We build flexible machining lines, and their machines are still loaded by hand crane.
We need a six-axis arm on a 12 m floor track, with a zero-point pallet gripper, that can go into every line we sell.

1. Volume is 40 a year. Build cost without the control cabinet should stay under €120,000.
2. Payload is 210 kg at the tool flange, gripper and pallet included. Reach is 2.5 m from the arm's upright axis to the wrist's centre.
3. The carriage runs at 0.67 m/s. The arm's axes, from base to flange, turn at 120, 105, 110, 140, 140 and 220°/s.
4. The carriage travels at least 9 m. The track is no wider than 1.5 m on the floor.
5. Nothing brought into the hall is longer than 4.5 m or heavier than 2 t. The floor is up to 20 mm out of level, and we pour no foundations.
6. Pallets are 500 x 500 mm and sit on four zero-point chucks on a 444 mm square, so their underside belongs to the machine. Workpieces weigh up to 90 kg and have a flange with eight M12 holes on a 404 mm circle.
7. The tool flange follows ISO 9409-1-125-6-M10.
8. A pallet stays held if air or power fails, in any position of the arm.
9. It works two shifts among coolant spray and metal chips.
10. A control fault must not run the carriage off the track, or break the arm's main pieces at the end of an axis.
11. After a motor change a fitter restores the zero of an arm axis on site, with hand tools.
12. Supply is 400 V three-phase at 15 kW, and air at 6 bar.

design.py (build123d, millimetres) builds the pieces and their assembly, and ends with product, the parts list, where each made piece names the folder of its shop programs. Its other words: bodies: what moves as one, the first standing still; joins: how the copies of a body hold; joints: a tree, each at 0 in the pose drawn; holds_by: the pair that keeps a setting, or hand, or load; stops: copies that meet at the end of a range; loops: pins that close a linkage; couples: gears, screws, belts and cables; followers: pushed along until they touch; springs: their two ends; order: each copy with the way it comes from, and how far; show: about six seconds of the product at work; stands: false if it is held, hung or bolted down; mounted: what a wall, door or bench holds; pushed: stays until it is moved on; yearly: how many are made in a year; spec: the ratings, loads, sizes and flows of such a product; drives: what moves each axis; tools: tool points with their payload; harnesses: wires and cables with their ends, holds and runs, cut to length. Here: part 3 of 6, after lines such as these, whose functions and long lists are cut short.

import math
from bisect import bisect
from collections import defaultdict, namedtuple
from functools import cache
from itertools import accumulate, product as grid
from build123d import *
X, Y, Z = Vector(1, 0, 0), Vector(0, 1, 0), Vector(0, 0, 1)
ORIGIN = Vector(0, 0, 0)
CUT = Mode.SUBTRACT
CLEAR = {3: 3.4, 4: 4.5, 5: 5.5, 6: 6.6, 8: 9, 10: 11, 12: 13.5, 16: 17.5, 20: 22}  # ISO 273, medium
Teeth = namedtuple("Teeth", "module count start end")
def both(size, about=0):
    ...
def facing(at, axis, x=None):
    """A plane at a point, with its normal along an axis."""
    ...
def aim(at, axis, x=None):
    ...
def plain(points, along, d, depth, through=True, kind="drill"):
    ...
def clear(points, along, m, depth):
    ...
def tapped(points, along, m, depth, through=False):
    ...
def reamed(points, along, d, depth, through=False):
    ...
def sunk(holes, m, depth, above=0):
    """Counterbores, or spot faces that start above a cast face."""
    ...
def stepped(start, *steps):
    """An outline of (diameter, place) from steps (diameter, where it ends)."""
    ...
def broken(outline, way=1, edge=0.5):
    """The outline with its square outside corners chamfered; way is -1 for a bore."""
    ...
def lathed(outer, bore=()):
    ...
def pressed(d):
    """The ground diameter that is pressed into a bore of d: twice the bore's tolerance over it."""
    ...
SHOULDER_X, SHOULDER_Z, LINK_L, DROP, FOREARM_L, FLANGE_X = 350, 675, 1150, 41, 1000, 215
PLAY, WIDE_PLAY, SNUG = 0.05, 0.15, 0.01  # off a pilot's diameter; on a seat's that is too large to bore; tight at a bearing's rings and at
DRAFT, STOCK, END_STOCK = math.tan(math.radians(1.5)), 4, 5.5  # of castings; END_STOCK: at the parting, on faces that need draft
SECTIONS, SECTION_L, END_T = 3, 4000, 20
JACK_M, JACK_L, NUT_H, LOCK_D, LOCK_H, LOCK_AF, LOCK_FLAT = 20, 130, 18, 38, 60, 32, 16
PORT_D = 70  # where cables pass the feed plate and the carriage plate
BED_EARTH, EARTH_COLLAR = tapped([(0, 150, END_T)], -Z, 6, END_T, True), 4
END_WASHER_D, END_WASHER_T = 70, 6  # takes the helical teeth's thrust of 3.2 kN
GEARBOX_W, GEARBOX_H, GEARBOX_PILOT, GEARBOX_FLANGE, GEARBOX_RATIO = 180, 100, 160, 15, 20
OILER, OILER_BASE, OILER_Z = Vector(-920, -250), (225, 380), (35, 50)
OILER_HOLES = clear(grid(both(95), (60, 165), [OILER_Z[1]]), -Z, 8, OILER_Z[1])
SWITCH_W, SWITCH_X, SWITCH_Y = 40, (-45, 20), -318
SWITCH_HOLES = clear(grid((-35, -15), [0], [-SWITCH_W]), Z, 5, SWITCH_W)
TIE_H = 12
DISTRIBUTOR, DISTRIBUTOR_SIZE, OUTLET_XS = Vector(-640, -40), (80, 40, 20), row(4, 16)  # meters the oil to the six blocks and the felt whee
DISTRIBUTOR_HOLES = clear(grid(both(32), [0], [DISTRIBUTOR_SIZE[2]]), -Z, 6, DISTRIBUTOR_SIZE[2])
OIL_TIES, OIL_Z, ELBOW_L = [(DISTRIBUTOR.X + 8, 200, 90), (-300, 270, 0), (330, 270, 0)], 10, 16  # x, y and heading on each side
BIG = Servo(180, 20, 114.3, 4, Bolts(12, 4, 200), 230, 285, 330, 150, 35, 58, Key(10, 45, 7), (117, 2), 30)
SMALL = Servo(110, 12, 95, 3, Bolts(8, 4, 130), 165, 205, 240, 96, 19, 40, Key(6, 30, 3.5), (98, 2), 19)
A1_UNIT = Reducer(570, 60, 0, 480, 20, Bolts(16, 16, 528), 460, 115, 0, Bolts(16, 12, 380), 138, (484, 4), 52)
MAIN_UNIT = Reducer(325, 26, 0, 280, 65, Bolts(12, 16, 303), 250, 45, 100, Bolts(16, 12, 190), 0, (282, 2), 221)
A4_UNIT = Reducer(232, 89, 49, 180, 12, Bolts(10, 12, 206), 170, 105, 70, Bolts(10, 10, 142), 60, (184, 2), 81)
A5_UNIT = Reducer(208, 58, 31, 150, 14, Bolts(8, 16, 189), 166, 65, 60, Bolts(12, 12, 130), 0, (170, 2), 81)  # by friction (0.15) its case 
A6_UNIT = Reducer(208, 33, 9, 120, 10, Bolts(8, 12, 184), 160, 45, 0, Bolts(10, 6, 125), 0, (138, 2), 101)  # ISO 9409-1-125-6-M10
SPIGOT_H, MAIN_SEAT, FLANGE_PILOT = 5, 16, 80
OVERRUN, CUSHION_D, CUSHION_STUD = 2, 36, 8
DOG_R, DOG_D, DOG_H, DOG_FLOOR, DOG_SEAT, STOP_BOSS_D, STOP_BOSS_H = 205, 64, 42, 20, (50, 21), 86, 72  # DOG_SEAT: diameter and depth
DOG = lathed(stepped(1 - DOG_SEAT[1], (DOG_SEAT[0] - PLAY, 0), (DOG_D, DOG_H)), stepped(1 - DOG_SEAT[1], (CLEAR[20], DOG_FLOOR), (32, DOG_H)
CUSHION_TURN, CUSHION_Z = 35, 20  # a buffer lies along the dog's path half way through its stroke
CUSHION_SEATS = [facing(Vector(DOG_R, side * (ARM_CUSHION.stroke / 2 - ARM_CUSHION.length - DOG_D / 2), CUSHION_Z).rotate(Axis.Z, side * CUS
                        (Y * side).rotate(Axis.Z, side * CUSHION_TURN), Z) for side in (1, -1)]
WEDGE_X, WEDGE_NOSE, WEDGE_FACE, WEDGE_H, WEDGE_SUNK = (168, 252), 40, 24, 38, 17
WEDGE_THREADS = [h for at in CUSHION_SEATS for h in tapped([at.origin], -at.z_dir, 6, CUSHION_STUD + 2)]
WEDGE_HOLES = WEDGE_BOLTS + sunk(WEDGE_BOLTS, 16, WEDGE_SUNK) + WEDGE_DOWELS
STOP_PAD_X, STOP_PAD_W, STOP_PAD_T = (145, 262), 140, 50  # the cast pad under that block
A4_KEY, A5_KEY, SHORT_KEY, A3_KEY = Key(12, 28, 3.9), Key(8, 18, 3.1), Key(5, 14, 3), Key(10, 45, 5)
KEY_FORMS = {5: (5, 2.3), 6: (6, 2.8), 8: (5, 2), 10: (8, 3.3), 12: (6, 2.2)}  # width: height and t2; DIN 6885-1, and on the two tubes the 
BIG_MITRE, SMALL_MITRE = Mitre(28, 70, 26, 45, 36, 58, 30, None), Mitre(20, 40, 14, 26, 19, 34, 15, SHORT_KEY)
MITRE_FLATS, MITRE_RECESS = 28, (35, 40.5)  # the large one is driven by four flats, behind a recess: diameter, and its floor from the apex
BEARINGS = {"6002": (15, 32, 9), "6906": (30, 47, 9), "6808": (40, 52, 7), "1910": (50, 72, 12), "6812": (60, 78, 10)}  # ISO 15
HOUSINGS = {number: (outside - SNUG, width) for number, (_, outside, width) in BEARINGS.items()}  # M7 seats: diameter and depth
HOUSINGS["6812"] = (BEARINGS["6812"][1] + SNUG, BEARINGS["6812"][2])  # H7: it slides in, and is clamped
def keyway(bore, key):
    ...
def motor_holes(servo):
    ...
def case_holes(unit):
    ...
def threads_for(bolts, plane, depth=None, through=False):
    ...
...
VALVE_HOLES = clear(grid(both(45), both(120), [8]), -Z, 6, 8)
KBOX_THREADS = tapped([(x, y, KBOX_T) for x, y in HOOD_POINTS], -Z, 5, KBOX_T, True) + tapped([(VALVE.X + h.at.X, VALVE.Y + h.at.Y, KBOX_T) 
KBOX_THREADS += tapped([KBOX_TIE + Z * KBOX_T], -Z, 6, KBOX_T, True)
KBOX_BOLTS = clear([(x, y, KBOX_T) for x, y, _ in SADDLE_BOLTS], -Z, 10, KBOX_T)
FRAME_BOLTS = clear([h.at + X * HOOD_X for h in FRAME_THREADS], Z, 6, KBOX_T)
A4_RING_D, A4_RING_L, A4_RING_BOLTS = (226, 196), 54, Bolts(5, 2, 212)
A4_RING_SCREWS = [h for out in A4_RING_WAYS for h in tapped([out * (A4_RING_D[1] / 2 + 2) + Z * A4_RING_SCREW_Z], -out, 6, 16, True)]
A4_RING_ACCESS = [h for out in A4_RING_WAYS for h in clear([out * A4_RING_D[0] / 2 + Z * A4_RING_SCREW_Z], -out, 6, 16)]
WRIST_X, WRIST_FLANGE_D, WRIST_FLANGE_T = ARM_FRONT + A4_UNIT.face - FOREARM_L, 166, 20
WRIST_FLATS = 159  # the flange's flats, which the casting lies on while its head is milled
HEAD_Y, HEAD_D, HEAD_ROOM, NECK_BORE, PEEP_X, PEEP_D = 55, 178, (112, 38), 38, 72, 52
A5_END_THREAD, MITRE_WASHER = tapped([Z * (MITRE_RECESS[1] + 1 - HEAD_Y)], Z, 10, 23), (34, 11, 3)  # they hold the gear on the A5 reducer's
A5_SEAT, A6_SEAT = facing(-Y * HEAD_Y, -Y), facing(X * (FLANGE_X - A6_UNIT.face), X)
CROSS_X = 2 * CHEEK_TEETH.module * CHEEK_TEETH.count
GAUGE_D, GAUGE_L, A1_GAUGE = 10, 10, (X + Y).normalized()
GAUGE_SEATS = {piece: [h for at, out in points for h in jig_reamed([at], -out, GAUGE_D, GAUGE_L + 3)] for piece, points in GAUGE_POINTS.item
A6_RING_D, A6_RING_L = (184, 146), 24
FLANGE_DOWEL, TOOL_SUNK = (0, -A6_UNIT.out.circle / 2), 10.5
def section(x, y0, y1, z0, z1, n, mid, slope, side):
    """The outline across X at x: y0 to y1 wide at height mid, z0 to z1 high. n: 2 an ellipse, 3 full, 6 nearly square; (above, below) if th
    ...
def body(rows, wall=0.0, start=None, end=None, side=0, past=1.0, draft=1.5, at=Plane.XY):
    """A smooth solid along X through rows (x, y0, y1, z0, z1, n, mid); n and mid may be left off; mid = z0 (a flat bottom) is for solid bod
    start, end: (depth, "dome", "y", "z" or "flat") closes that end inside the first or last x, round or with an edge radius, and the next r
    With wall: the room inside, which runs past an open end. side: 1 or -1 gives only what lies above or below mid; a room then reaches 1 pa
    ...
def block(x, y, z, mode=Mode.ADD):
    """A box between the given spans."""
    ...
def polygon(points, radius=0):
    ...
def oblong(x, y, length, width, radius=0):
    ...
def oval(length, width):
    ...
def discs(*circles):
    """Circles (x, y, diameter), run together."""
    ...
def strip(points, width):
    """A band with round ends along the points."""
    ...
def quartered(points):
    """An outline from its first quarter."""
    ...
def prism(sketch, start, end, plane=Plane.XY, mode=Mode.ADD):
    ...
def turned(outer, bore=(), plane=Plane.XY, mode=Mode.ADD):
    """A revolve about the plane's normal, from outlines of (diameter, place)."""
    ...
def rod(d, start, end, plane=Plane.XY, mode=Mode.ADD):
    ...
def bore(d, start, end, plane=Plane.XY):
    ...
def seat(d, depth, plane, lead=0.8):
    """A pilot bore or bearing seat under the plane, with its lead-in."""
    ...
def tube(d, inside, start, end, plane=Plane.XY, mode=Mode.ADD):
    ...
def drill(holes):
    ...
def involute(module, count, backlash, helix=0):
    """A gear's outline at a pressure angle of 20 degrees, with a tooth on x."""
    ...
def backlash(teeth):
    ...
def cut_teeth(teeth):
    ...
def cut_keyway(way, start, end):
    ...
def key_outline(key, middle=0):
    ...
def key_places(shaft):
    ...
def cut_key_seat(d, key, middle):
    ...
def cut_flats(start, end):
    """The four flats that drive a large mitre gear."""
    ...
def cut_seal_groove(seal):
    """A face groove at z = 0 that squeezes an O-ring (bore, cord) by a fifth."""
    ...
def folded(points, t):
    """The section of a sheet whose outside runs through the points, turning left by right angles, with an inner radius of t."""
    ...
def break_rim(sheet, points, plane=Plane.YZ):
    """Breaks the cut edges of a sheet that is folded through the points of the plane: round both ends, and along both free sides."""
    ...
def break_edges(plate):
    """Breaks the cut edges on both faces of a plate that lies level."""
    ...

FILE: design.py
def make_pinion_washer():
    with BuildPart() as washer:
        tube(END_WASHER_D, CLEAR[12], 0, END_WASHER_T)
    return washer.part


def input_socket(mouth):
    """The keyed bore that takes a large servo's shaft from below z = mouth."""
    bore(BIG.shaft, mouth, mouth + BIG.reach + 0.2)
    cut_keyway(keyway(BIG.shaft, BIG.key), mouth, mouth + BIG.reach + 0.2)


def make_gearbox_input():
    with BuildPart() as sun:
        turned(stepped(6, (56 - PLAY, GEARBOX_H - 39.9), (70 - PLAY, GEARBOX_H - 30.1), (19, GEARBOX_H - 1)))
        input_socket(0)
    return sun.part


def make_lubricator():
    with BuildPart() as unit:
        block(both(105), (-120, 180), (0, OILER_Z[0]))
        prism(oblong(0, 0, *OILER_BASE, 6), *OILER_Z)
        turned([(190, OILER_Z[1]), (190, 262), (176, 270)], plane=facing((10, -58, 0), Z))  # reservoir
        prism(oblong(-10, 118, 140, 125, 10), OILER_Z[1], 180)  # pump and timer
        drill(OILER_HOLES)
    return unit.part


def make_oil_distributor():
    with BuildPart() as distributor:
        prism(oblong(0, 0, *DISTRIBUTOR_SIZE[:2], 3), 0, DISTRIBUTOR_SIZE[2])
        drill(DISTRIBUTOR_HOLES)
    return distributor.part


def make_oil_elbow():
    with BuildPart() as elbow:
        turned(stepped(-6, (6, 0), (11, OIL_Z + 6)))
        rod(9, 0, ELBOW_L, facing(Z * OIL_Z, X))
        bore(3, -6, OIL_Z + 2)
        bore(2, 0, ELBOW_L, facing(Z * OIL_Z, X))
    return elbow.part


def make_overtravel_switch():
    with BuildPart() as switch:
        block(SWITCH_X, both(SWITCH_W / 2), (-SWITCH_W, 0))
        drill(SWITCH_HOLES)
    return switch.part


def make_tie_mount():
    with BuildPart() as mount:
        block(both(10), both(7), (0, TIE_H))
        block(both(5), both(7), (TIE_H - 6, TIE_H - 3), CUT)
        rod(6, -6, 0)
    return mount.part


# ---------------------------------------------------------------- pieces: servos, reducers and standard parts

def servo_section(servo):
    """The frame's square, with a flute at each corner for the screw."""
    with BuildSketch() as sketch:
        Rectangle(servo.frame - 4, servo.frame - 4)
        with PolarLocations(servo.bolts.circle / 2 + servo.bolts.m, 4, 45):
            Circle(2.2 * servo.bolts.m, mode=CUT)
    return sketch.sketch


def rotor_outline(servo, play):
    journal = servo.shaft + 5 - play
    return stepped(-servo.spigot, (journal, 2 * servo.flange + play), (0.55 * servo.frame - 20 * play, servo.stator - servo.flange - play), (journal, servo.stator))


def make_servo_stator(servo):
    with BuildPart() as stator:
        prism(oblong(0, 0, servo.frame, servo.frame, servo.bolts.m), 0, servo.flange)
        prism(servo_section(servo), servo.flange, servo.stator)
        rod(servo.pilot - PLAY, -servo.spigot, 0)
        turned(rotor_outline(servo, 0), mode=CUT)
        cut_seal_groove(servo.seal)
        drill(motor_holes(servo))
    return stator.part


def make_servo_rotor(servo):
    with BuildPart() as rotor:
        turned([(servo.shaft - 2, -servo.reach), *stepped(1 - servo.reach, (servo.shaft, -servo.spigot)), *rotor_outline(servo, PLAY),
                *stepped(servo.stator, (servo.shaft, servo.stator + 10), (0.6 * servo.frame, servo.stator + 16), (servo.shaft, servo.brake), (10, servo.brake + 20))])
        prism(key_outline(servo.key, servo.key.length / 2 + 3 - servo.reach), 0, keyway(servo.shaft, servo.key).to - 0.3, facing(ORIGIN, X))
    return rotor.part


def make_servo_brake(servo):
    with BuildPart() as brake:
        prism(servo_section(servo), servo.stator, servo.brake)
        turned(stepped(servo.stator, (0.6 * servo.frame + 4, servo.stator + 16.3), (servo.shaft + 2, servo.brake)), mode=CUT)
    return brake.part


def servo_sockets(servo):
    """The mouths of the power and the encoder socket."""
    return [Vector(servo.frame / 2 + 12, y, (servo.brake + servo.length) / 2) for y in both(servo.sockets)]


def make_servo_encoder(servo):
    with BuildPart() as cap:
        with BuildSketch(Plane.XY.offset(servo.brake)):
            RegularPolygon(servo.cap / 2, 8, major_radius=False, rotation=22.5)
        extrude(amount=servo.length - servo.brake)
        chamfer(cap.edges().group_by(Axis.Z)[-1], 5)
        for mouth in servo_sockets(servo):
            rod(26, -servo.frame / 3, 0, facing(mouth, X))
        bore(10 + PLAY, servo.brake, servo.brake + 21)
    return cap.part


def output_outline(unit, play):
    inner = -unit.back if unit is A1_UNIT else 4
    return stepped(inner + (play if inner > 0 else 0), (unit.output - play, 9 + play), (unit.output + 6 - play, unit.flange - 6 - play), (unit.output - play, unit.face))


def reducer_threads(unit):
    """Tapped holes in the case and in the output."""
    case = {MAIN_UNIT: threads_for(BIG.bolts, facing(-Z * unit.back, -Z)), A4_UNIT: threads_for(A4_RING_BOLTS, Plane.XY.offset(unit.flange))}.get(unit, [])
    return case, [] if unit is A1_UNIT else threads_for(unit.out, Plane.XY.offset(unit.face), 1.5 * unit.out.m + 7)


def input_outline(unit, play):
    """The input gear; its teeth, the cranks and the lobed discs are left out."""
    if unit is MAIN_UNIT:
        return stepped(6 - unit.back, (56 - play, -12 + play), (66 - play, -2 - play), (34 - 20 * play, 30 - play))
    if unit is A1_UNIT:
        return stepped(50, (unit.bore - play, 60 + play), (unit.bore + 12 - play, 80 - play), (unit.bore - play, CENTRE_TEETH.start))
    if unit is A4_UNIT:
        return stepped(-unit.back, (unit.bore - play, -8 + play), (unit.bore + 10 - play, -play), (unit.bore - play, 60))
    mitre, apart = (BIG_MITRE, HEAD_Y) if unit is A5_UNIT else (SMALL_MITRE, A6_SEAT.origin.X - CROSS_X)
    return stepped((MITRE_RECESS[1] if unit is A5_UNIT else mitre.front) + 1 - apart, (mitre.bore, mitre.back - apart), (mitre.bore + 4 - play, 8 + play), (mitre.bore + 14 - play, 16 - play), (20 - play, 26 - play))

def make_reducer_case(unit):
    with BuildPart() as case:
        pilot = min(unit.back, 12)
        turned(broken(stepped(-pilot, (unit.pilot - PLAY, 0), (unit.d, unit.flange)), edge=1))
        if unit.back > pilot:
            rod(unit.pilot - 14, -unit.back, -pilot)
        turned(output_outline(unit, 0), mode=CUT)
        if unit in (A5_UNIT, A6_UNIT):
            rod(56, 0, 20)  # the input's bearing housing
        turned(input_outline(unit, 0), mode=CUT)
        if unit is MAIN_UNIT:
            seat(BIG.pilot, 6, facing(-Z * unit.back, -Z))
        if unit is A5_UNIT:
            bore(BIG_MITRE.hub + 3, -unit.back, BIG_MITRE.back - HEAD_Y + 0.5)
        if unit is A6_UNIT:
            drill(plain(grid(both(A6_RING_D[0] / 2 - 4), [0], [unit.flange]), -Z, 6.1, 8, False, "flat"))  # for the feed-through's torque pins
        cut_seal_groove(unit.seal)
        drill(case_holes(unit) + (sunk(case_holes(unit), unit.case.m, unit.sunk) if unit.sunk else []) + reducer_threads(unit)[0])
    return case.part


def a1_output_holes():
    return holes_for(A1_UNIT.out, facing(-Z * A1_UNIT.back, -Z), A1_UNIT.back + A1_UNIT.face)


def make_reducer_output(unit):
    with BuildPart() as output:
        turned(broken(output_outline(unit, PLAY)))
        if unit.spigot:
            turned(broken(stepped(unit.face - 2, (unit.spigot - PLAY, unit.face + SPIGOT_H - 1))))
        if unit is A1_UNIT:
            land, groove = GUIDE_D + 0.3, GUIDE_D + 1.6 * TUBE_SEAL[1]
            turned(stepped(-unit.back, (land, TUBE_SEAL_Z - 2), (groove, TUBE_SEAL_Z + 2), (land, TUBE_SEAL_Z + 10), (unit.bore, unit.face)), mode=CUT)
        elif unit.bore:
            bore(unit.bore, -unit.back, unit.face + SPIGOT_H)
        if unit in (A5_UNIT, A6_UNIT):
            bore(58, 0, 21)
        turned(input_outline(unit, 0), mode=CUT)
        if unit is A6_UNIT:
            seat(FLANGE_PILOT, 8, Plane.XY.offset(unit.face))
            drill(reamed([(FLANGE_DOWEL[1], 0, unit.face)], -Z, 10.015, 12))  # 10 H7: the tool's pin slides in
        drill(reducer_threads(unit)[1] or a1_output_holes())
    return output.part


def make_reducer_input(unit):
    outline = input_outline(unit, PLAY)
    with BuildPart() as gear:
        turned(outline)
        if unit is MAIN_UNIT:
            input_socket(-unit.back)
        elif unit is A1_UNIT:
            prism(involute(CENTRE_TEETH.module, CENTRE_TEETH.count, backlash(CENTRE_TEETH)), CENTRE_TEETH.start, CENTRE_TEETH.end)
            bore(GUIDE_D + 4, 0, CENTRE_TEETH.end)
        elif unit is A4_UNIT:
            turned(broken(stepped(-unit.back, (A4_SHAFT.d, A4_SHAFT.end - ARM_FRONT + 0.5), (A5_SHAFT.d + 6, unit.face)), -1, 1), mode=CUT)
            cut_keyway(keyway(A4_SHAFT.d, A4_KEY), -unit.back, A4_SHAFT.end - ARM_FRONT)
        elif unit is A5_UNIT:
            cut_flats(outline[0][1], outline[1][1])
            drill(A5_END_THREAD)
        else:
            prism(key_outline(SHORT_KEY, outline[1][1] - SHORT_KEY.length / 2 - 1), 0, keyway(SMALL_MITRE.bore, SHORT_KEY).to - 0.3, facing(ORIGIN, X))
    return gear.part


def mitre_gap(mitre):
    """The room between two teeth, on x; its flanks are spherical involutes at 20 degrees."""
    cone, middle, high = math.pi / 4, (X + Z).normalized(), math.sqrt(2) / mitre.teeth
    base = math.asin(math.sin(cone) * math.cos(math.radians(20)))
    roll = lambda a: math.acos(min(math.cos(a) / math.cos(base), 1)) / math.sin(base) - math.acos(min(math.tan(base) / math.tan(a), 1))

    def section(reach):
        def corner(a, side):
            ray = Vector(math.sin(a), 0, math.cos(a)).rotate(Axis.Z, side * math.degrees((math.pi / 2 + 0.05) / mitre.teeth + roll(a) - roll(cone)))
            return ray * reach / ray.dot(middle)
        left, right = ([corner(a, side) for a in (cone - 1.25 * high, base, cone, cone + 1.2 * high)] for side in (1, -1))
        lines = [Edge.make_line(*ends) for ends in (left[:2], right[:2], (left[0], right[0]), (left[3], right[3]))]
        return Face(Wire([*lines, *(Edge.make_three_point_arc(*flank[1:]) for flank in (left, right))]))

    with BuildPart() as gap:
        loft([section(share * mitre.pitch) for share in (0.4, 0.8)], ruled=True)
    return gap.part


def mitre_screw(mitre):
    return tapped([(0, -mitre.hub / 2, mitre.back - 6)], Y, 5, (mitre.hub - mitre.bore) / 2 + 1, True)


def make_mitre_gear(mitre):
    """With its apex at the origin, and a quarter of a pitch between its keyway or flat and a gap, so that two alike mesh."""
    heel, rise = mitre.pitch / 2, mitre.pitch / mitre.teeth / math.sqrt(2)
    tips, crown = 2 * (heel + rise) / (heel - rise), mitre.pitch + 1
    with BuildPart() as gear:
        turned([(tips * mitre.front, mitre.front), (crown, crown / tips), (crown, heel - 0.5), (mitre.pitch - 7, heel + 3.5), *stepped(heel + 3.5, (mitre.hub, mitre.back - 1), (mitre.nose, mitre.back))])
        gap = mitre_gap(mitre)
        with PolarLocations(0, mitre.teeth, 90 / mitre.teeth):
            add(gap, mode=CUT)
        with BuildSketch() as hole:
            Circle(mitre.bore / 2)
            Rectangle(MITRE_FLATS + SNUG, MITRE_FLATS + SNUG, mode=Mode.INTERSECT)
        prism(hole.sketch, mitre.front, mitre.back, mode=CUT)
        if mitre.key:
            cut_keyway(keyway(mitre.bore, mitre.key), 0, mitre.back)
        else:
            bore(MITRE_RECESS[0], mitre.front, MITRE_RECESS[1])
        drill(mitre_screw(mitre))
    return gear.part


def make_bearing_ring(number, outer):
    inside, outside, width = BEARINGS[number]
    race = inside + 0.32 * (outside - inside) + (PLAY if outer else 0)
    gap = 0.03 if outer else 0
    path = stepped(0, (race, width / 3 - gap), (race + 2, 2 * width / 3 + gap), (race, width))
    with BuildPart() as ring:
        if outer:
            turned(stepped(0, (outside, width)), path)
            for z in (0, width - 0.3):
                bore(outside - 0.3 * (outside - inside), z, z + 0.3)  # the seals lie under the faces
        else:
            turned(path, stepped(0, (inside, width)))
    return ring.part


def make_needle_cup():
    """Cup and needles as one ring."""
    inside, outside, width = NEEDLE_CUP
    with BuildPart() as cup:
        tube(pressed(outside), inside + PLAY, 0, width)
    return cup.part


def make_steady_bearing():
    """Both rings as one; the outer is a sliding fit in the A5 shaft."""
    inside, outside, width = STEADY_BEARING
    with BuildPart() as ring:
        tube(outside - SNUG, inside, 0, width)
    return ring.part


def make_thrust_bearing():
    """Needle cage and both washers as one ring."""
    inside, outside, width = THRUST_BEARING
    with BuildPart() as ring:
        tube(outside, inside + 2 * PLAY, 0, width)
    return ring.part


def make_o_ring(inside, cord):
    with BuildPart() as ring:
        Torus((inside + cord) / 2, cord / 2)
    return ring.part


def make_circlip(clip):
    with BuildPart() as ring:
        tube(clip[1], clip[0], 0, clip[2])
        block((0, clip[1]), both(1.5), (0, clip[2]), CUT)
    return ring.part


def hexagon(across):
    with BuildSketch() as sketch:
        RegularPolygon(across / 2, 6, major_radius=False)
    return sketch.sketch


def make_cap_screw(m, length):
    head, key = {3: (5.5, 2.5), 5: (8.5, 4), 6: (10, 5), 8: (13, 6), 10: (16, 8), 12: (18, 10), 16: (24, 14), 20: (30, 17)}[m]  # ISO 4762
    with BuildPart() as screw:
        turned(stepped(-length, (m, 0), (head, m)))
        prism(hexagon(key), 0.45 * m, m, mode=CUT)
    return screw.part


def make_button_screw(m, length):
    head, high, key = {4: (7.6, 2.2, 2.5), 5: (9.5, 2.75, 3), 6: (10.5, 3.3, 4)}[m]  # ISO 7380
    with BuildPart() as screw:
        turned([*stepped(-length, (m, 0), (head, 0.2 * high)), (0.85 * head, 0.55 * high), (0.5 * head, high)])
        prism(hexagon(key), 0.4 * high, high, mode=CUT)
    return screw.part


def make_set_screw(m, length):
    with BuildPart() as screw:  # ISO 4026
        rod(m, -length, 0)
        prism(hexagon(m / 2), -0.4 * m, 0, mode=CUT)
    return screw.part


def make_nut(m):
    across, high = {5: (8, 4.7), 6: (10, 5.2), 8: (13, 6.8), 16: (24, 14.8), 20: (30, NUT_H)}[m]  # ISO 4032
    with BuildPart() as nut:
        prism(hexagon(across), 0, high)
        bore(m, 0, high)
    return nut.part


def make_washer(outside, inside, thickness):
    with BuildPart() as washer:
        tube(outside, inside, 0, thickness)
    return washer.part


def make_earth_stud():
    """With its nut, drawn down on the cable's lug."""
    with BuildPart() as stud:
        turned(stepped(-10, (6, 0), (14, EARTH_COLLAR), (6, EARTH_COLLAR + 1.2), (11, 10.5), (6, 13)))
    return stud.part


def make_grommet():
    with BuildPart() as grommet:
        turned(stepped(-END_T + 1, (PORT_D + 1, 0), (PORT_D + 10, 3)), stepped(-END_T + 1, (PORT_D - 8, 3)))
    return grommet.part


def make_jack_stud():
    with BuildPart() as stud:
        rod(JACK_M, -JACK_L, 0)
    return stud.part


def make_dowel(d, length):
    with BuildPart() as dowel:  # ISO 2338
        turned(broken(stepped(0, (d, length)), edge=0.1 * d))
    return dowel.part


def make_flat_sided_pin(size):
    """Its head bears on two lands, at the ends of x."""
    out = size.d / 2 + 1
    with BuildPart() as pin:
        turned(broken(stepped(-size.shank, (pressed(size.d), 0), (size.d - size.play, size.head)), edge=size.edge))
        for side in (1, -1):
            prism(polygon([(-out, side * size.edge), (0, side * size.waist / 2), (out, side * size.edge), (out, side * out), (-out, side * out)]), 0, size.head, mode=CUT)
    return pin.part


def make_mastering_bush():
    with BuildPart() as bush:  # DIN 179 A
        turned(*lathed(stepped(0, (GAUGE_D + 2 * SNUG, GAUGE_L)), stepped(0, (6, GAUGE_L))))
    return bush.part


def make_shaft_seal(inside, outside, width):
    with BuildPart() as ring:  # DIN 3760 A
        turned(stepped(0, (outside + PUSH_FIT, width)), [(inside + 2, 0), (inside - PUSH_FIT, width / 2), (inside + 2, width)])
    return ring.part


def make_key(key):
    with BuildPart() as feather:
        prism(key_outline(key), 0, KEY_FORMS[key.width][0], facing(ORIGIN, X))
    return feather.part


# ---------------------------------------------------------------- pieces: base frame and connector box
# A casting is its outside less its core, both with STOCK on the faces that are machined; make_... then takes that off.


def longer(outline, start=0, end=0):
    """A turned outline that runs on at its ends."""
    run_on = lambda a, b, by: (a[0] + (a[0] - b[0]) * by / abs(a[1] - b[1]), a[1] + math.copysign(by, a[1] - b[1]))
    return [run_on(outline[0], outline[1], start), *outline[1:-1], run_on(outline[-1], outline[-2], end)]


def drafted(span, plane):
    """Leans the faces at both ends of a span along the plane's x in from the parting; the plane's y is the pull."""
    low, high, far = *span, 400
    lean = far * DRAFT
    prism(polygon([(low, 0), (low + lean, -far), (high - lean, -far), (high, 0), (high - lean, far), (low + lean, far)]), *both(far), plane, Mode.INTERSECT)


def tapered(sections, radius, mode=Mode.ADD):
    loft([Plane.XY.offset(z) * polygon(quartered(points), radius) for points, z in sections], ruled=True, mode=mode)


@cache
def base_frame_outside():
    with BuildPart() as outside:
        tapered([(BASE_FOOT, -STOCK), ([(x - 2, y - 1) if x > y else (x - 1, y - 2) for x, y in BASE_FOOT], BASE_FOOT_T)], 30)
        turned(longer(BASE_DRUM, end=STOCK))
        tapered(BASE_WING, 20)
        loft([Plane.XY.offset(z) * oblong(BOX_X + 50 - STOCK, 0, 104 - 2 * lean, BOX_PAD_W + 8 - 2 * lean, 8) for z, lean in ((20, -2), (BOX_PAD_H, 3))])
        for y in TRAIL_PAD_YS:
            loft([Plane.XY.offset(z) * oblong(TRAIL_X - 50 + STOCK, y, 104 - 2 * lean, TRAIL_PAD_W + 8 - 2 * lean, 8) for z, lean in ((20, -2), (BOX_PAD_H, 3))])
    return outside.part


@cache
def base_frame_core():
    with BuildPart() as core:
        turned([*longer(BASE_ROOM, start=STOCK), *stepped(BASE_FLANGE_Z, (A1_UNIT.pilot - 2 * STOCK, BASE_H + STOCK))])
        tapered([(BASE_WING_ROOM[0][0], -STOCK), BASE_WING_ROOM[1]], 12)
        for y in both(FORK_Y):
            prism(oblong(y, FORK_Z, FORK_W, FORK_H, 10), *both(-BOX_X), Plane.YZ)
        prism(oblong(0, WINDOW_Z, WINDOW_W, WINDOW_H, 25), BOX_X - 20, -250, Plane.YZ)
    return core.part


def make_base_frame():
    with BuildPart() as base:
        add(base_frame_outside())
        add(base_frame_core(), mode=CUT)
        block(both(500), both(500), (0, BASE_H), Mode.INTERSECT)
        block((BOX_X - 20, BOX_X), both(BOX_PAD_W / 2 + 15), (BOX_Z - 2, BASE_H), CUT)
        block((TRAIL_X, TRAIL_X + 20), both(TRAIL_PAD_YS[-1] + TRAIL_PAD_W), (BASE_FOOT_T + 1, BASE_H), CUT)
        seat(A1_UNIT.pilot + WIDE_PLAY, BASE_H - BASE_FLANGE_Z, A1_SEAT)
        drill(BASE_HOLES + GAUGE_SEATS["Base frame"])
    return base.part


def trail_outline():
    """Up y from the pivot."""
    with BuildSketch() as sketch:
        add(strip([(0, 0), (0, TRAIL_L)], TRAIL_W))
        Circle(TRAIL_L, mode=Mode.INTERSECT)
    return sketch.sketch


def make_trailing_stop():
    with BuildPart() as lever:
        prism(trail_outline(), 0, TRAIL_T)
        bore(PIVOT_D, 0, TRAIL_T)
    return lever.part


def make_stop_bracket():
    with BuildPart() as bracket:
        prism(polygon([*BRACKET_HALF, *((-x, y) for x, y in BRACKET_HALF[::-1])], 10), 0, BRACKET_T)
        prism(discs((0, TRAIL_Z, PIVOT_SPIGOT)), 0, BRACKET_T, mode=CUT)
        drill(BRACKET_BOLTS + BRACKET_DOWELS)
    return bracket.part


def make_stop_abutment():
    wide, high, long = ABUTMENT
    with BuildPart() as abutment:
        block(both(wide / 2), both(high / 2), (-long, 0))
        drill(ABUTMENT_THREAD)
    return abutment.part


def make_stop_pivot():
    return make_turned(PIVOT)


def make_stop_dog():
    return make_turned(DOG)


def make_crash_buffer(size):
    """A crumple tube with a cap of polyurethane, on a base with a stud; drawn solid."""
    with BuildPart() as buffer:
        turned([*stepped(-CUSHION_STUD, (6, 0), (CUSHION_D, size.length - 4)), (CUSHION_D - 8, size.length)])
    return buffer.part


def wedge_outline():
    """From the axis; its two slanted faces carry the buffers."""
    middle, along = CUSHION_SEATS[0].origin, X.rotate(Axis.Z, CUSHION_TURN)
    face = [middle + along * by for by in ((WEDGE_X[0] - middle.X) / along.X, WEDGE_FACE)]
    half = [*((p.X, p.Y) for p in face), (WEDGE_X[1], WEDGE_NOSE)]
    return polygon([*half, *((x, -y) for x, y in half[::-1])])


def make_buffer_block():
    with BuildPart() as wedge:
        prism(wedge_outline(), 0, WEDGE_H)
        drill(WEDGE_HOLES + WEDGE_THREADS)
    return wedge.part


def make_box_shell():
    with BuildPart() as shell:
        prism(folded(BOX_FOLD, BOX_T), *both(BOX_W / 2), Plane.XZ)
        break_rim(shell, BOX_FOLD, Plane.XZ)
        prism(oblong(0, WINDOW_Z - BOX_Z, WINDOW_W, WINDOW_H, 25), -BOX_T, 0, Plane.YZ, CUT)
        drill(BOX_EDGE_HOLES + BOX_BACK_HOLES)
    return shell.part


def make_box_side():
    low, high, back, corner = BOX_T, BOX_H - BOX_T, -BOX_T, 5
    with BuildPart() as side:
        prism(polygon([(-BOX_DEEP[0], low), (back - corner, low), (back, low + corner), (back, high - corner), (back - corner, high), (-BOX_DEEP[1], high)]), *both(BOX_SIDE_T / 2), Plane.XZ)
        drill(BOX_SIDE_HOLES)
    return side.part


def make_inlet_side():
    with BuildPart() as side:
        add(make_box_side())
        prism(discs(*((x, z, d + 0.5) for x, z, d in INLETS.values())), *both(BOX_SIDE_T), Plane.XZ, CUT)
        drill(BOX_EARTH)
    return side.part


def make_box_panel():
    with BuildPart() as panel:
        prism(oblong(0, 0, BOX_W, PANEL_H, 3), 0, BOX_T)
        break_edges(panel)
        drill(PANEL_HOLES + OUTLET_BOLTS)
    return panel.part


def make_media_outlet():
    """The energy supply's spare connections, capped."""
    with BuildPart() as outlet:
        prism(oblong(0, 0, *OUTLET_SIZE, 6), 0, 4)
        prism(oblong(22, 50, 46, 100, 8), 4, 40)
        for x, y, d in ((-30, 95, 36), (-30, 30, 28), (-30, -35, 36), (25, -40, 30)):
            turned(stepped(4, (d + 8, 14), (d, 50)), plane=facing((x, y, 0), Z))
        drill(OUTLET_HOLES)
    return outlet.part


def make_inlet(name):
    """A bulkhead coupler with a socket on each side."""
    d = INLETS[name][2]
    with BuildPart() as inlet:
        turned(stepped(-12, (d, BOX_SIDE_T), (1.4 * d, BOX_SIDE_T + 12)))
    return inlet.part


def make_inlet_nut(name):
    d = INLETS[name][2]
    with BuildPart() as nut:
        prism(hexagon({60: 70, 25: 32, 16: 22}[d]), -6, 0)
        bore(d, -6, 0)
    return nut.part


def make_encoder_board():
    with BuildPart() as board:
        block(both(BOARD_L / 2), both(BOARD_W / 2), (0, BOARD_T))
        drill(BOARD_HOLES)
    return board.part


def make_board_spacer():
    with BuildPart() as spacer:
        tube(6, 3.2, 0, BOARD_GAP)
    return spacer.part


def make_backup_cell():
    long, wide, high = CELL_SIZE
    with BuildPart() as holder:
        prism(oblong(0, 0, BOARD_W, wide, 4), 0, CELL_FOOT)
        prism(oblong(0, 0, long, wide, 4), CELL_FOOT, high)
        drill(CELL_HOLES)
    return holder.part


def make_base_clamp():
    with BuildPart() as clamp:
        block(both(15), both(82), (0, 10))
        block(both(15), both(55), (10, BASE_CLAMP.Z + 32))
        prism(discs(*((y, BASE_CLAMP.Z, d) for y, d in zip(BASE_CLAMP_YS, (SET_D, SUPPLY_D)))), *both(15), Plane.YZ, CUT)
        block(both(15), (BASE_CLAMP_YS[1], 55), both(SEAM / 2, BASE_CLAMP.Z), CUT)
        drill(BASE_CLAMP_HOLES)
    return clamp.part


# ---------------------------------------------------------------- pieces: rotating column

def well_outline():
    return oblong(sum(WELL_X) / 2, sum(WELL_Y) / 2, WELL_X[1] - WELL_X[0], WELL_Y[1] - WELL_Y[0], 50)


def stop_pad_outline(inset=0):
    return oblong(sum(STOP_PAD_X) / 2, 0, STOP_PAD_X[1] - STOP_PAD_X[0] - 2 * inset, STOP_PAD_W - 2 * inset, 30 - inset)


def stop_pad(plane):
    """Runs back from the buffers' block to the parting."""
    extrude(plane.offset(STOCK) * stop_pad_outline(), STOCK - plane.origin.Y, dir=Y, taper=-math.degrees(DRAFT))


def a1_lug():
    with BuildPart() as lug:
        prism(polygon([(0, 0), *A1_LUG_HALF, *((-y, z) for y, z in A1_LUG_HALF[::-1])]), *both(A1_LUG_L), facing(A1_LUG, X, Y))
        drafted(both(A1_LUG_L / 2), facing(A1_LUG, Z))
    return lug.part


def motor_pad(top, mode):
    prism(oblong(A1_MOTOR_X, 0, BIG.frame + 6, BIG.frame + 6, 14), WELL_Z - 8, top, mode=mode)


@cache
def column_outside():
    with BuildPart() as outside:
        add(body(COLUMN_ROWS, at=Plane.XZ, **COLUMN_ENDS))
        drafted((TAIL_X, 2 * SHOULDER_X), Plane.XY.offset(WELL_Z))
        turned(longer(COLUMN_DISC, start=STOCK))
        turned(longer(DRUM, start=STOCK), plane=facing(SHOULDER, Y))
        turned(longer(ANCHOR_BOSS, start=STOCK), plane=facing((ANCHOR.X, 0, ANCHOR.Z), Y))
        stop_pad(A2_SEAT)
        add(a1_lug())
        motor_pad(A1_MOTOR_Z + STOCK, Mode.ADD)
        prism(oval(*TAIL_PAD_SIZE), -50, STOCK, facing(TAIL_PAD, Z))
        loft([Plane.XZ.offset(-y) * oblong(SIDE_PAD.X, SIDE_PAD.Z - 38, SIDE_PAD_W + grow, 80 + grow, 6) for y, grow in ((SIDE_PAD.Y - 38, 0), (-128, 6))])
    return outside.part


@cache
def column_core():
    with BuildPart() as core:
        add(body(COLUMN_ROWS, COLUMN_WALL, at=Plane.XZ, **COLUMN_ENDS))
        block((TAIL_X + COLUMN_WALL, SHOULDER_X), both(400), (WELL_Z - 4, 900), Mode.INTERSECT)
        block(both(12, A1_LUG.X), both(200), (A1_LUG.Z, A1_LUG.Z + 180), CUT)  # a bulkhead ties the lug to both walls
        prism(stop_pad_outline(COLUMN_WALL), A2_SEAT.origin.Y + COLUMN_WALL, -STOP_PAD_T, A2_SEAT)
        prism(well_outline(), WELL_Z, TAIL_PAD.Z)
        motor_pad(A1_MOTOR_Z + STOCK, CUT)
        turned(stepped(COLUMN_DISC[0][1] - 2 * STOCK, *((d - 2 * STOCK, z - STOCK) for d, z in ((A1_UNIT.output, COLUMN_Z), (GEAR_ROOM_D, GEAR_ROOM_Z), (GUIDE_SEAT_D, A1_MOTOR_Z)))))
        rod(PINION_ROOM_D - 2 * STOCK, COLUMN_DISC[0][1] - A1_MOTOR_Z, 2 * STOCK, A1_MOTOR)
        bore(ANCHOR_BOSS[0][0], -PIN_SEAT - STOCK, 0, facing(ANCHOR, -Y))  # the boss runs on inside, all round the pin's seat
        rod(PIN_D - 2 * STOCK, ANCHOR.Y + 30, STOCK, facing(ANCHOR, -Y))
        turned([(DRUM_ROOM[0][0], DRUM[0][1] - STOCK), *DRUM_ROOM, (DRUM_ROOM[-1][0], DRUM[-1][1] + 40)], plane=facing(SHOULDER, Y))
    return core.part


def make_column():
    with BuildPart() as column:
        add(column_outside())
        add(column_core(), mode=CUT)
        bore(COLUMN_DISC[0][0] + 10, 0, COLUMN_DISC[0][1])
        bore(2 * DRUM[0][0], 0, 30, DRUM_LAND)
        seat(A1_UNIT.output + WIDE_PLAY, SPIGOT_H, facing(Z * COLUMN_DISC[0][1], -Z))
        bore(GEAR_ROOM_D, COLUMN_Z, GEAR_ROOM_Z)
        bore(GUIDE_SEAT_D, COLUMN_Z, A1_MOTOR_Z)
        prism(oblong(0, 0, BIG.frame + 10, BIG.frame + 10), 0, STOCK, A1_MOTOR, CUT)
        seat(BIG.pilot, BIG.spigot + 1, A1_MOTOR)
        bore(PINION_ROOM_D, COLUMN_Z - A1_MOTOR_Z, 0, A1_MOTOR)
        bore(DRUM[0][0] + 10, 0, STOCK, A2_SEAT)
        seat(MAIN_UNIT.pilot, MAIN_SEAT, A2_SEAT)
        bore(ANCHOR_BOSS[0][0] + 10, 0, STOCK, facing(ANCHOR, -Y))
        seat(PIN_D, PIN_SEAT, facing(ANCHOR, -Y))
        prism(oblong(0, 0, TAIL_PAD_SIZE[0] + 4, TAIL_PAD_SIZE[1] + 4), 0, STOCK, facing(TAIL_PAD, Z), CUT)
        prism(oblong(0, -5, SIDE_PAD_W + 20, 80), 0, 2 * STOCK, facing(SIDE_PAD, Z), CUT)
        prism(stop_pad_outline(-5), 0, STOCK, A2_SEAT, CUT)
        drill(COLUMN_HOLES + COLUMN_PLUGS + GAUGE_SEATS["Column"])
    return column.part


def make_gear(blank, teeth, way=None, holes=()):
    """After hardening its flanks are power-honed to GEAR_GRADE by a gear shop, as no machine here finishes teeth."""
    with BuildPart() as gear:
        turned(*blank)
        cut_teeth(teeth)
        if way:
            cut_keyway(way, blank.outer[0][1], blank.outer[-1][1])
        if holes:
            drill(holes)
    return gear.part


def make_a1_pinion():
    return make_gear(A1_PINION, A1_TEETH, keyway(BIG.shaft, BIG.key), A1_PINION_SCREW)


def make_cable_tube():
    with BuildPart() as guide:
        turned(GUIDE_OUTLINE, stepped(0, (GUIDE_D - 2 * GUIDE_WALL, GUIDE_OUTLINE[-1][1])))
        drill(GUIDE_THREADS)
    return guide.part


def make_tube_mouth():
    with BuildPart() as mouth:
        turned(stepped(MOUTH_Z[0], (GUIDE_D - 1, 0), (GUIDE_D - 2 * GUIDE_WALL + PUSH_FIT, MOUTH_Z[1])), stepped(MOUTH_Z[0], (MOUTH_D, MOUTH_Z[1])))
        fillet(mouth.edges().group_by(Axis.Z)[0].sort_by(SortBy.RADIUS)[0], MOUTH_R)
    return mouth.part

def crown_ways():
    with BuildSketch() as ways:
        add(discs((*BRANCH, BRANCH_D), *((x, 0, d) for x, d in zip(CROWN_XS, (THIN_D, THICK_D)))))
        add(strip([(CROWN_XS[0], 0), BRANCH], BRANCH_SLOT))
    return ways.sketch


def make_cable_crown(side=1):
    with BuildPart() as crown:
        rod(CROWN_D, *CROWN_Z)
        block(both(CROWN_D), (side * CROWN_GAP / 2, side * CROWN_D), CROWN_Z, Mode.INTERSECT)
        seat(GUIDE_D + PUSH_FIT, -CROWN_Z[0], facing(Z * CROWN_Z[0], -Z))
        prism(crown_ways(), 0, CROWN_Z[1], mode=CUT)
        drill(CROWN_HOLES[side])
    return crown.part


def make_crown_cap():
    return make_cable_crown(-1)


def stay_holes(pad, bolts, twins):
    """A stay's holes, from its pad: for the column's screws, and for those of its holders."""
    top = lambda p: (p.X - pad.X, p.Y - pad.Y, STAY_T)
    return clear(map(top, bolts), -Z, 10, STAY_T), clear([top((at * Pos(0, y)).position) for at in twins for y in TWIN_BOLT_YS], -Z, 6, STAY_T)


def make_stay(pad, bolts, twins, path):
    with BuildPart() as stay:
        prism(strip([(p.X - pad.X, p.Y - pad.Y) for p in path], STAY_W), 0, STAY_T)
        break_edges(stay)
        drill(sum(stay_holes(pad, bolts, twins), []))
    return stay.part


def make_tail_stay():
    return make_stay(TAIL_PAD, TAIL_BOLTS, TWINS[:2], [TWINS[1].position, *TAIL_BOLTS, TWINS[0].position])


def make_side_stay():
    return make_stay(SIDE_PAD, SIDE_BOLTS, TWINS[2:], [SIDE_PAD + Y * 3, TWINS[2].position])


def make_twin_holder():
    with BuildPart() as holder:
        with BuildSketch(Plane.YZ):
            add(oblong(0, TWIN_H / 2, 50, TWIN_H, 4))
            add(discs(*((0, z, d + 22) for z, d in zip(TWIN_ZS, (THIN_D, THICK_D)))))
            add(discs(*((0, z, d) for z, d in zip(TWIN_ZS, (THIN_D, THICK_D)))), mode=CUT)
        extrude(amount=TWIN_W / 2, both=True)
        for z in TWIN_ZS:
            block(both(TWIN_W), (0, THICK_D), both(SEAM / 2, z), CUT)
        drill([h._replace(kind="flat") for h in TWIN_THREADS])
    return holder.part


# ---------------------------------------------------------------- pieces: link arm and counterbalance

def boss(d, x, z, start, end, parting, edge=6):
    """A round boss along y that is widest at the parting."""
    lean = lambda y: d - 2 * DRAFT * abs(y - parting)
    turned([(lean(start) - 2 * edge, start), (lean(start + edge), start + edge), (d, parting), (lean(end), end)], plane=facing((x, 0, z), Y))


@cache
def link_arm_outside():
    with BuildPart() as outside:
        add(body(LINK_ROWS, at=Plane.XZ))
        for hub in HUBS:
            boss(HUB_D, hub.origin.X, 0, HUB_TOP, hub.origin.Y + STOCK, LINK_PARTING)
        boss(LUG_D, CRANK.X, CRANK.Z, LUG_TOP, CRANK.Y + STOCK, LINK_PARTING, 16)
        boss(LUG_ROOT_D, LUG_ROOT.X, LUG_ROOT.Z, LUG_ROOT.Y, CRANK.Y - 2, LINK_PARTING, 12)
        add(body(LINK_RIB, at=Plane.XZ))
        for x, y, z in (dog.origin for dog in DOGS):
            boss(STOP_BOSS_D, x, z, LUG_ROOT.Y, y + STOCK, LINK_PARTING, 12)
        root = DOGS[0].from_local_coords((HUB_D / 2 - DOG_R, 0, -2))
        boss(LUG_ROOT_D, root.X, root.Z, LUG_ROOT.Y + 4, root.Y, LINK_PARTING, 12)
        for x in GUARD_XS:
            loft([Plane.XZ.offset(-y) * oblong(x, 0, HOLDER_W - 8 + grow, 140 + grow, 12) for y, grow in ((GUARD_PAD_Y - STOCK, 0), (GUARD_PAD_Y + 42, 14))])
    return outside.part


def hub_mouths():
    with BuildPart() as mouths:
        for cap in CAP_SEATS:
            turned([(HUB_MOUTH_D + 10, 3), (HUB_MOUTH_D + 3, 150)], plane=cap)
    return mouths.part.solids()


@cache
def link_arm_core():
    with BuildPart() as core:
        add(body(LINK_ROWS, LINK_WALL, at=Plane.XZ))
        block(LINK_ROOM_X, (-500, 0), both(300), Mode.INTERSECT)
        for hub in HUBS:
            bore(HUB_CORE_D, 0, 300, hub)
        for x in GUARD_XS:
            block(both(12, x), (GUARD_PAD_Y, GUARD_PAD_Y + 36), both(150), CUT)
        for dog in DOGS[1:]:  # each boss is tied to its hub
            prism(strip([(0, 0), (HUB_CORE_D / 2 - DOG_R, 0)], STOP_BOSS_D - 6), -STOP_BOSS_H, 0, dog, CUT)
        for span in ((0, HUB_CORE_D / 2 + 5), (LINK_L - HUB_CORE_D / 2 - 5, LINK_L)):
            rod(TUNNEL_D, *span, facing(Y * TUNNEL_Y, X))
        rod(PIN_D - 2 * STOCK, -PIN_SEAT / 2, STOCK, facing(CRANK, Y))
        for hub in HUBS:
            turned([(HUB_POCKET_D - 4, HUB_FLOOR + 2), (HUB_POCKET_D, hub.origin.Y - HUB_TOP)], plane=hub)
        add(hub_mouths())
    return core.part


def make_link_arm():
    with BuildPart() as link:
        add(link_arm_outside())
        add(link_arm_core(), mode=CUT)
        for hub, cap in zip(HUBS, CAP_SEATS):
            bore(HUB_D + 10, -STOCK, 0, hub)
            seat(MAIN_UNIT.spigot, SPIGOT_H, facing(hub.origin, Y))
            bore(HUB_MOUTH_D, 0, STOCK, cap)
        bore(LUG_D + 10, 0, STOCK, facing(CRANK, Y))
        seat(PIN_D, PIN_SEAT, facing(CRANK, Y))
        for x in GUARD_XS:
            block(both(HOLDER_W, x), (GUARD_PAD_Y - STOCK, GUARD_PAD_Y), both(90), CUT)
        for dog in DOGS:
            bore(STOP_BOSS_D + 10, 0, STOCK, dog)
            seat(*DOG_SEAT, dog)
        drill(LINK_HOLES + GAUGE_SEATS["Link arm"])
    return link.part


def make_hub_cap():
    with BuildPart() as cap:
        rod(CAP_D, 0, CAP_T)
        drill(CAP_HOLES + CAP_THREADS)
    return cap.part


def make_ring_holder():
    with BuildPart() as holder:
        block(both(RING_W / 2), both(55), (0, RING_FOOT))
        block(both(RING_W / 2), both(20), (RING_FOOT, RING_H))
        rod(THIN_D + 18, *both(RING_W / 2), facing(Z * RING_H, X))
        bore(THIN_D, *both(RING_W), facing(Z * RING_H, X))
        block(both(RING_W), (0, THIN_D), both(SEAM / 2, RING_H), CUT)
        drill(RING_HOLES)
    return holder.part


def make_ball_holder():
    """Takes an end of the guard tube, and grips the conduit in a ball sleeve."""
    line = facing(Z * GUARD_H, X)
    with BuildPart() as holder:
        block(both(HOLDER_W / 2), both(70), (0, 10))
        turned([*stepped(-HOLDER_W / 2, (96, HOLDER_W / 2), (GUARD_D + 2, BALL_X - 40)), (96, BALL_X - 24), (102, BALL_X - 4), (96, BALL_X + 12), (GUARD_D, BALL_X + 24)], plane=line)
        turned(stepped(-HOLDER_W / 2, (GUARD_D + 0.2, 0), (THICK_D, BALL_X + 24)), plane=line, mode=CUT)
        drill(HOLDER_HOLES)
    return holder.part


def make_guard_tube():
    with BuildPart() as guard:
        tube(GUARD_D, GUARD_D - 2 * GUARD_WALL, 0, GUARD_XS[1] - GUARD_XS[0])
    return guard.part


def cut_clip_groove(clip, start):
    tube(clip[1], clip[0], start, start + clip[3], mode=CUT)


def make_balancer_pin():
    with BuildPart() as pin:
        turned(*BALANCER_PIN)
        cut_clip_groove(CLIP_40, PIN_GROOVE)
    return pin.part


def eye(z):
    rod(EYE_D, *both(EYE_W / 2), facing(Z * z, Y))
    bore(PIN_D, *both(EYE_W), facing(Z * z, Y))


def make_balancer_cylinder():
    """Along z from its eye, x up, with two diaphragm accumulators."""
    with BuildPart() as cylinder:
        turned(broken(stepped(BARREL_Z[0] + 6, (BARREL_D, 330), (BARREL_D + 8, 350), (BARREL_D, BARREL_Z[1])), edge=3))
        block(both(30), both(EYE_W / 2), (0, BARREL_Z[0] + 8))
        eye(0)
        for z, way in ((255, X), (195, Y)):
            rod(44, 0, 80, facing(Z * z, way))
            rod(26, 0, 195, facing(Z * z, way))
            with Locations(aim(Z * z + way * 120, way)):
                Sphere(BALL_D / 2)
        turned(stepped(0, (24, 70), (60, 100)), plane=facing(Z * 385, Y))  # pressure gauge
        turned(stepped(BARREL_ROOM[0], (BARREL_BORE, BARREL_ROOM[1]), (ROD_D + PLAY, BARREL_Z[1])), mode=CUT)
    return cylinder.part


def make_balancer_rod():
    with BuildPart() as piston:
        turned(stepped(RAM_Z[0], (BARREL_BORE - PLAY, RAM_Z[1]), (ROD_D - 0.02, BALANCER_L - PIN_D / 2 - 5)))
        eye(BALANCER_L)
    return piston.part


# ---------------------------------------------------------------- pieces: arm

@cache
def arm_outside():
    with BuildPart() as outside:
        add(body(ARM_ROWS, at=Plane.XZ))
        drafted((ARM_REAR - END_STOCK, ARM_FRONT + END_STOCK), Plane.XY)
        turned(longer(ELBOW, STOCK, STOCK), plane=facing(ORIGIN, Y))
        stop_pad(A3_STOP)
        for x, way in grid(FLANK_XS, (Y, -Y)):
            turned([(FLANK_D + 10, FLANK_Y - 16), (FLANK_D, FLANK_Y + STOCK)], plane=facing((x, 0, FLANK_Z), way))
        for x in SADDLE_XS:
            prism(oval(*SADDLE), -85, STOCK, facing((x, 0, KBOX_Z), Z))
    return outside.part


def gear_chamber():
    return discs((0, 0, WHEEL_D + 10), *((z, 0, DRIVER_ROOM_D) for z in both(MOTOR_PITCH)))


@cache
def arm_core():
    line = facing(AXIS, X)
    with BuildPart() as core:
        add(body(ARM_ROWS, ARM_WALL, at=Plane.XZ))
        block(ARM_ROOM_X, both(300), both(300), Mode.INTERSECT)
        rod(ELBOW[0][0], ELBOW[0][1], ELBOW_ROOM[0][1] + 8, facing(ORIGIN, Y), CUT)
        prism(stop_pad_outline(), -STOP_PAD_T, 0, A3_STOP, CUT)
        prism(stop_pad_outline(ARM_WALL), A3_STOP.origin.Y + ARM_WALL, -STOP_PAD_T, A3_STOP)
        turned([(ELBOW_ROOM[0][0], ELBOW[0][1] - STOCK), *ELBOW_ROOM], plane=facing(ORIGIN, Y))
        rod(BIG.pilot - 2 * STOCK, -60, STOCK, A3_MOTOR)
        rod(A4_UNIT.pilot - 2 * STOCK, ARM_ROOM_X[1] - 1, ARM_FRONT + STOCK, line)
        bore(SEAL_BOSS[0], CHAMBER_X, SEAL_BOSS[1], line)
        rod(BULKHEAD_SEAL[1] - 2 * STOCK, CHAMBER_X, SEAL_BOSS[1] + 1, line)
        prism(gear_chamber(), ARM_REAR - STOCK, CHAMBER_X, line)
    return core.part


def make_arm():
    with BuildPart() as arm:
        add(arm_outside())
        add(arm_core(), mode=CUT)
        block((ARM_REAR, ARM_FRONT), (-FLANK_Y, A3_MOTOR.origin.Y), (-300, KBOX_Z), Mode.INTERSECT)
        bore(ELBOW[0][0] + 10, 0, STOCK, A3_SEAT)
        block((FLANK_XS[0] - FLANK_D, FLANK_XS[1] + FLANK_D), (FLANK_Y, FLANK_Y + STOCK), both(FLANK_D, FLANK_Z), CUT)
        seat(MAIN_UNIT.pilot, MAIN_SEAT, A3_SEAT)
        seat(BIG.pilot, BIG.spigot + 2, A3_MOTOR)
        seat(A4_UNIT.pilot, A4_UNIT.back + 2, A4_SEAT)
        bore(RETAINER_D[0] + 2, CHAMBER_X, A4_BEARING_X, facing(AXIS, X))
        seat(*HOUSINGS["6812"], facing(AXIS + X * A4_BEARING_X, -X))
        bore(BULKHEAD_SEAL[1], CHAMBER_X, SEAL_BOSS[1] + 1, facing(AXIS, X))
        prism(stop_pad_outline(-5), 0, STOCK, A3_STOP, CUT)
        drill(ARM_HOLES + GAUGE_SEATS["Arm"])
    return arm.part


def make_motor_plate():
    with BuildPart() as plate:
        prism(oblong(0, 0, *MOTOR_PLATE, MOTOR_PLATE_R), 0, MOTOR_PLATE_T)
        for x in MOTOR_ZS.values():
            seat(SMALL.pilot, MOTOR_PLATE_T if x else SMALL.spigot + 1, facing(X * x, -Z))
        seat(*FLOATING_SEAT, Plane.XY.offset(MOTOR_PLATE_T))
        bore(STUB_SEAL[1], 0, MOTOR_PLATE_T)
        drill(MOTOR_PLATE_HOLES)
    return plate.part


def driver_teeth(axis):
    return Teeth(WRIST_MODULE, DRIVER_TEETH, DRIVER_L[axis] - FACE_W, DRIVER_L[axis])


def make_a4_pinion():
    return make_gear(DRIVERS["A4"], driver_teeth("A4"), keyway(SMALL.shaft, SMALL.key), DRIVER_SCREW)


def make_a5_pinion():
    return make_gear(DRIVERS["A5"], driver_teeth("A5"), keyway(SMALL.shaft, SMALL.key), DRIVER_SCREW)


def wheel_teeth():
    return Teeth(WRIST_MODULE, WHEEL_TEETH, 0, FACE_W)


def make_a4_wheel():
    with BuildPart() as wheel:
        add(make_gear(A4_WHEEL, wheel_teeth(), keyway(A4_SHAFT.d, A4_KEY), A4_WHEEL_HOLES))
        cut_clip_groove(CLIP_60, A4_GROOVE)
    return wheel.part


def make_bearing_retainer():
    with BuildPart() as retainer:
        tube(*RETAINER_D, 0, RETAINER_T)
        drill(RETAINER_HOLES)
    return retainer.part


def make_a5_wheel():
    return make_gear(A5_WHEEL, wheel_teeth(), keyway(A5_SHAFT.d, A5_KEY))


def make_a6_coupling():
    with BuildPart() as muff:
        turned(*MUFF)
        cut_keyway(keyway(SMALL.shaft, SMALL.key), 0, MUFF_STEP)
        cut_keyway(keyway(A6_SHAFT.d, SHORT_KEY), 0, MUFF_L)
    return muff.part


def make_a3_coupling():
    with BuildPart() as muff:
        turned(*A3_MUFF)
        cut_keyway(keyway(BIG.shaft, BIG.key), 0, A3_MUFF.outer[-1][1])
        drill(A3_MUFF_SCREW)
    return muff.part


def make_a3_shaft():
    with BuildPart() as shaft:
        turned(*A3_SHAFT)
        for key, middle in A3_KEYS:
            cut_key_seat(BIG.shaft, key, middle)
    return shaft.part


def shaft_outline(size):
    """A shaft that is relieved between its seats, each with a lead-in at both ends."""
    length, relieved, points = size.end - size.start, max(size.d - 2 * RELIEF, size.bar - 2 * WHEEL_BITE), []
    for d, start, end in size.seats:
        start, end = start % length, end or length
        points += [(relieved, start), (d, start + LEAD_IN), (d, end - LEAD_IN), (relieved, end)]
    return list(dict.fromkeys(points))


def make_shaft(size, keys=2):
    with BuildPart() as shaft:
        turned(shaft_outline(size))
        if size.wall:
            bore(size.bar - 2 * size.wall, 0, size.end - size.start)
        for middle in key_places(size)[:keys]:
            cut_key_seat(size.d, size.key, middle)
    return shaft.part


def make_a4_shaft():
    return make_shaft(A4_SHAFT)


def make_a5_shaft():
    length = A5_SHAFT.end - A5_SHAFT.start
    with BuildPart() as shaft:
        add(make_shaft(A5_SHAFT, 1))
        cut_flats(length - A5_FLATS_L, length)
        bore(NEEDLE_CUP[1], length - CUP_SEAT_L, length)
    return shaft.part


def make_a6_shaft():
    return make_shaft(A6_SHAFT)


def make_setting_ring():
    return make_washer(*SETTING_RING)


def make_cross_shaft():
    with BuildPart() as shaft:
        add(make_shaft(CROSS_SHAFT))
        drill(CROSS_THREAD)
    return shaft.part


def fitting_holes(d):
    return clear(grid(both(d / 2 + 9), [0], [FITTING_L]), -Z, 5, FITTING_L)


def hose_plate_holes():
    return (clear(grid(FLANK_XS, [FLANK_Z], [HOSE_PLATE_T]), -Z, 10, HOSE_PLATE_T),
            tapped([(at.X + h.at.X, at.Z, HOSE_PLATE_T) for at, d in FITTINGS.values() for h in fitting_holes(d)], -Z, 5, HOSE_PLATE_T, True))


def make_hose_plate():
    (thin, _), (thick, _) = FITTINGS.values()
    with BuildPart() as plate:
        with BuildSketch():
            add(strip([(thin.X, thin.Z), *((x, FLANK_Z) for x in FLANK_XS), (thick.X, thick.Z)], 56))
            add(discs(*((at.X, at.Z, d + 36) for at, d in FITTINGS.values())))
            add(discs(*((at.X, at.Z, d + 2) for at, d in FITTINGS.values())), mode=CUT)
            add(oblong(thin.X, thin.Z + THIN_D / 2, 32, THIN_D), mode=CUT)  # open to the top, for the cable set
        extrude(amount=HOSE_PLATE_T)
        drill(sum(hose_plate_holes(), []))
    return plate.part


def make_conduit_fitting(d):
    with BuildPart() as fitting:
        turned(broken(stepped(0, (d + 34, FITTING_L)), edge=2), stepped(0, (d, FITTING_L)))
        block(both(SEAM / 2), (0, d + 34), (0, FITTING_L), CUT)
        drill(fitting_holes(d))
    return fitting.part


def interface_holes():
    return clear(grid(FLANK_XS, [FLANK_Y + SHEET_T], [FLANK_Z]), -Y, 10, SHEET_T)


def make_interface_plate():
    with BuildPart() as plate:
        prism(folded(SHELF_FOLD, SHEET_T), *SHELF_X, Plane.YZ)
        break_rim(plate, SHELF_FOLD)
        drill(interface_holes() + plain([LOOP_FOOT], -Z, LOOP_D + 2 * GLAND_WALL, SHEET_T))
    return plate.part


def make_gland(d):
    with BuildPart() as gland:
        turned(stepped(-10, (d + 2 * GLAND_WALL + PUSH_FIT, 0), (d + 3.2 * GLAND_WALL, 20)), stepped(-10, (d, 20)))
    return gland.part


def kbox_plan(inset, front):
    """The elbow box's outline, drawn in by inset and cut square at the front."""
    with BuildSketch() as sketch:
        add(polygon([(x + 200 * (x > 0), y) for x, y in KBOX_PLAN]))
        if inset:
            offset(amount=-inset, kind=Kind.INTERSECTION)
        add(oblong(front + 500, 0, 1000, 2000), mode=CUT)
    return sketch.sketch


def make_elbow_box_floor():
    with BuildPart() as floor:
        prism(kbox_plan(-KBOX_RIM, KBOX_PLAN[0][0]), 0, KBOX_T)
        break_edges(floor)
        drill(KBOX_THREADS + KBOX_BOLTS + FRAME_BOLTS)
    return floor.part


def hood_profile(wall=0):
    """Inset and height at the hood's foot, shoulder and top."""
    lean = 5
    return [(wall, 0), (lean + wall, KBOX_H - KBOX_BEVEL - 0.42 * wall), (lean + KBOX_BEVEL + 0.42 * wall, KBOX_H - wall)]


def hood_form(wall, front):
    """The hood's outside, or with a wall its inside, with rounded edges."""
    with BuildPart() as form:
        loft([Plane.XY.offset(z) * kbox_plan(inset, front) for inset, z in hood_profile(wall)], ruled=True)
        fillet([edge for edge in form.edges() if edge.center().Z > 1 and edge.center().X < front - 1], HOOD_R - wall)
    return form.part


def make_elbow_box_hood():
    with BuildPart() as hood:
        add(hood_form(0, HOOD_X - HOOD_GAP))
        prism(kbox_plan(-KBOX_RIM, HOOD_X - HOOD_GAP), 0, HOOD_T)
        add(hood_form(HOOD_T, HOOD_X + 1), mode=CUT)
        drill(HOOD_HOLES)
    return hood.part


def frame_outline():
    return polygon([*((KBOX_PLAN[0][1] + inset, z) for inset, z in hood_profile()), *((KBOX_PLAN[1][1] - inset, z) for inset, z in hood_profile()[::-1])])


def make_elbow_box_front():
    with BuildPart() as front:
        prism(frame_outline(), 0, FRAME_L, Plane.YZ)
        for at, d in FRAME_PORTS.values():
            seat(d + 2 * GLAND_WALL, FRAME_L, facing(at, X))
        for at in SPARE_PORTS:
            seat(SPARE_D, FRAME_L, facing(at, X))
        drill(FRAME_THREADS)
    return front.part


def make_spare_coupling():
    with BuildPart() as coupling:
        turned(broken(stepped(-20, (SPARE_D + PUSH_FIT, 0), (SPARE_D + 8, 8), (SPARE_D + 4, SPARE_L))))
    return coupling.part


def make_valve_unit():
    with BuildPart() as valve:
        prism(oblong(0, 0, VALVE_SIZE[0], VALVE_SIZE[1] + 40, 5), 0, 8)
        prism(oblong(0, 0, *VALVE_SIZE[:2], 5), 8, VALVE_SIZE[2])
        drill(VALVE_HOLES)
    return valve.part


def ring_path(d, length, play):
    return stepped(0, (d - play, 6 + play), (d + 4 - play, length - 6 - play), (d - play, length))


def a4_ring_holes():
    return holes_for(A4_RING_BOLTS, Plane.XY.offset(A4_RING_L), A4_RING_L)


def make_a4_ring_stator():
    with BuildPart() as stator:
        turned(broken(stepped(0, (A4_RING_D[0], A4_RING_L)), edge=1), ring_path(A4_RING_D[1], A4_RING_L, 0))
        block(both(22), (-A4_RING_D[0] / 2 - 28, -A4_RING_D[0] / 2 + 4), (4, 34))  # ports
        drill(a4_ring_holes() + sunk(a4_ring_holes(), 5, 14) + A4_RING_ACCESS)
    return stator.part


def make_a4_ring_rotor():
    with BuildPart() as rotor:
        turned([(d, max(z, 1)) for d, z in ring_path(A4_RING_D[1], A4_RING_L, 0.1)], broken(stepped(1, (A4_UNIT.output + PLAY, A4_RING_L)), -1))
        for side in (1, -1):  # driven by the flats of the wrist's flange
            block(both(30), (side * (WRIST_FLATS / 2 + 1), side * (A4_UNIT.output / 2 + 1)), both(8, A4_UNIT.face - A4_UNIT.flange + WRIST_FLANGE_T / 2))
        block(both(20), (-97, -84), (A4_RING_L, A4_RING_L + 4))  # ports
        drill(A4_RING_SCREWS)
    return rotor.part
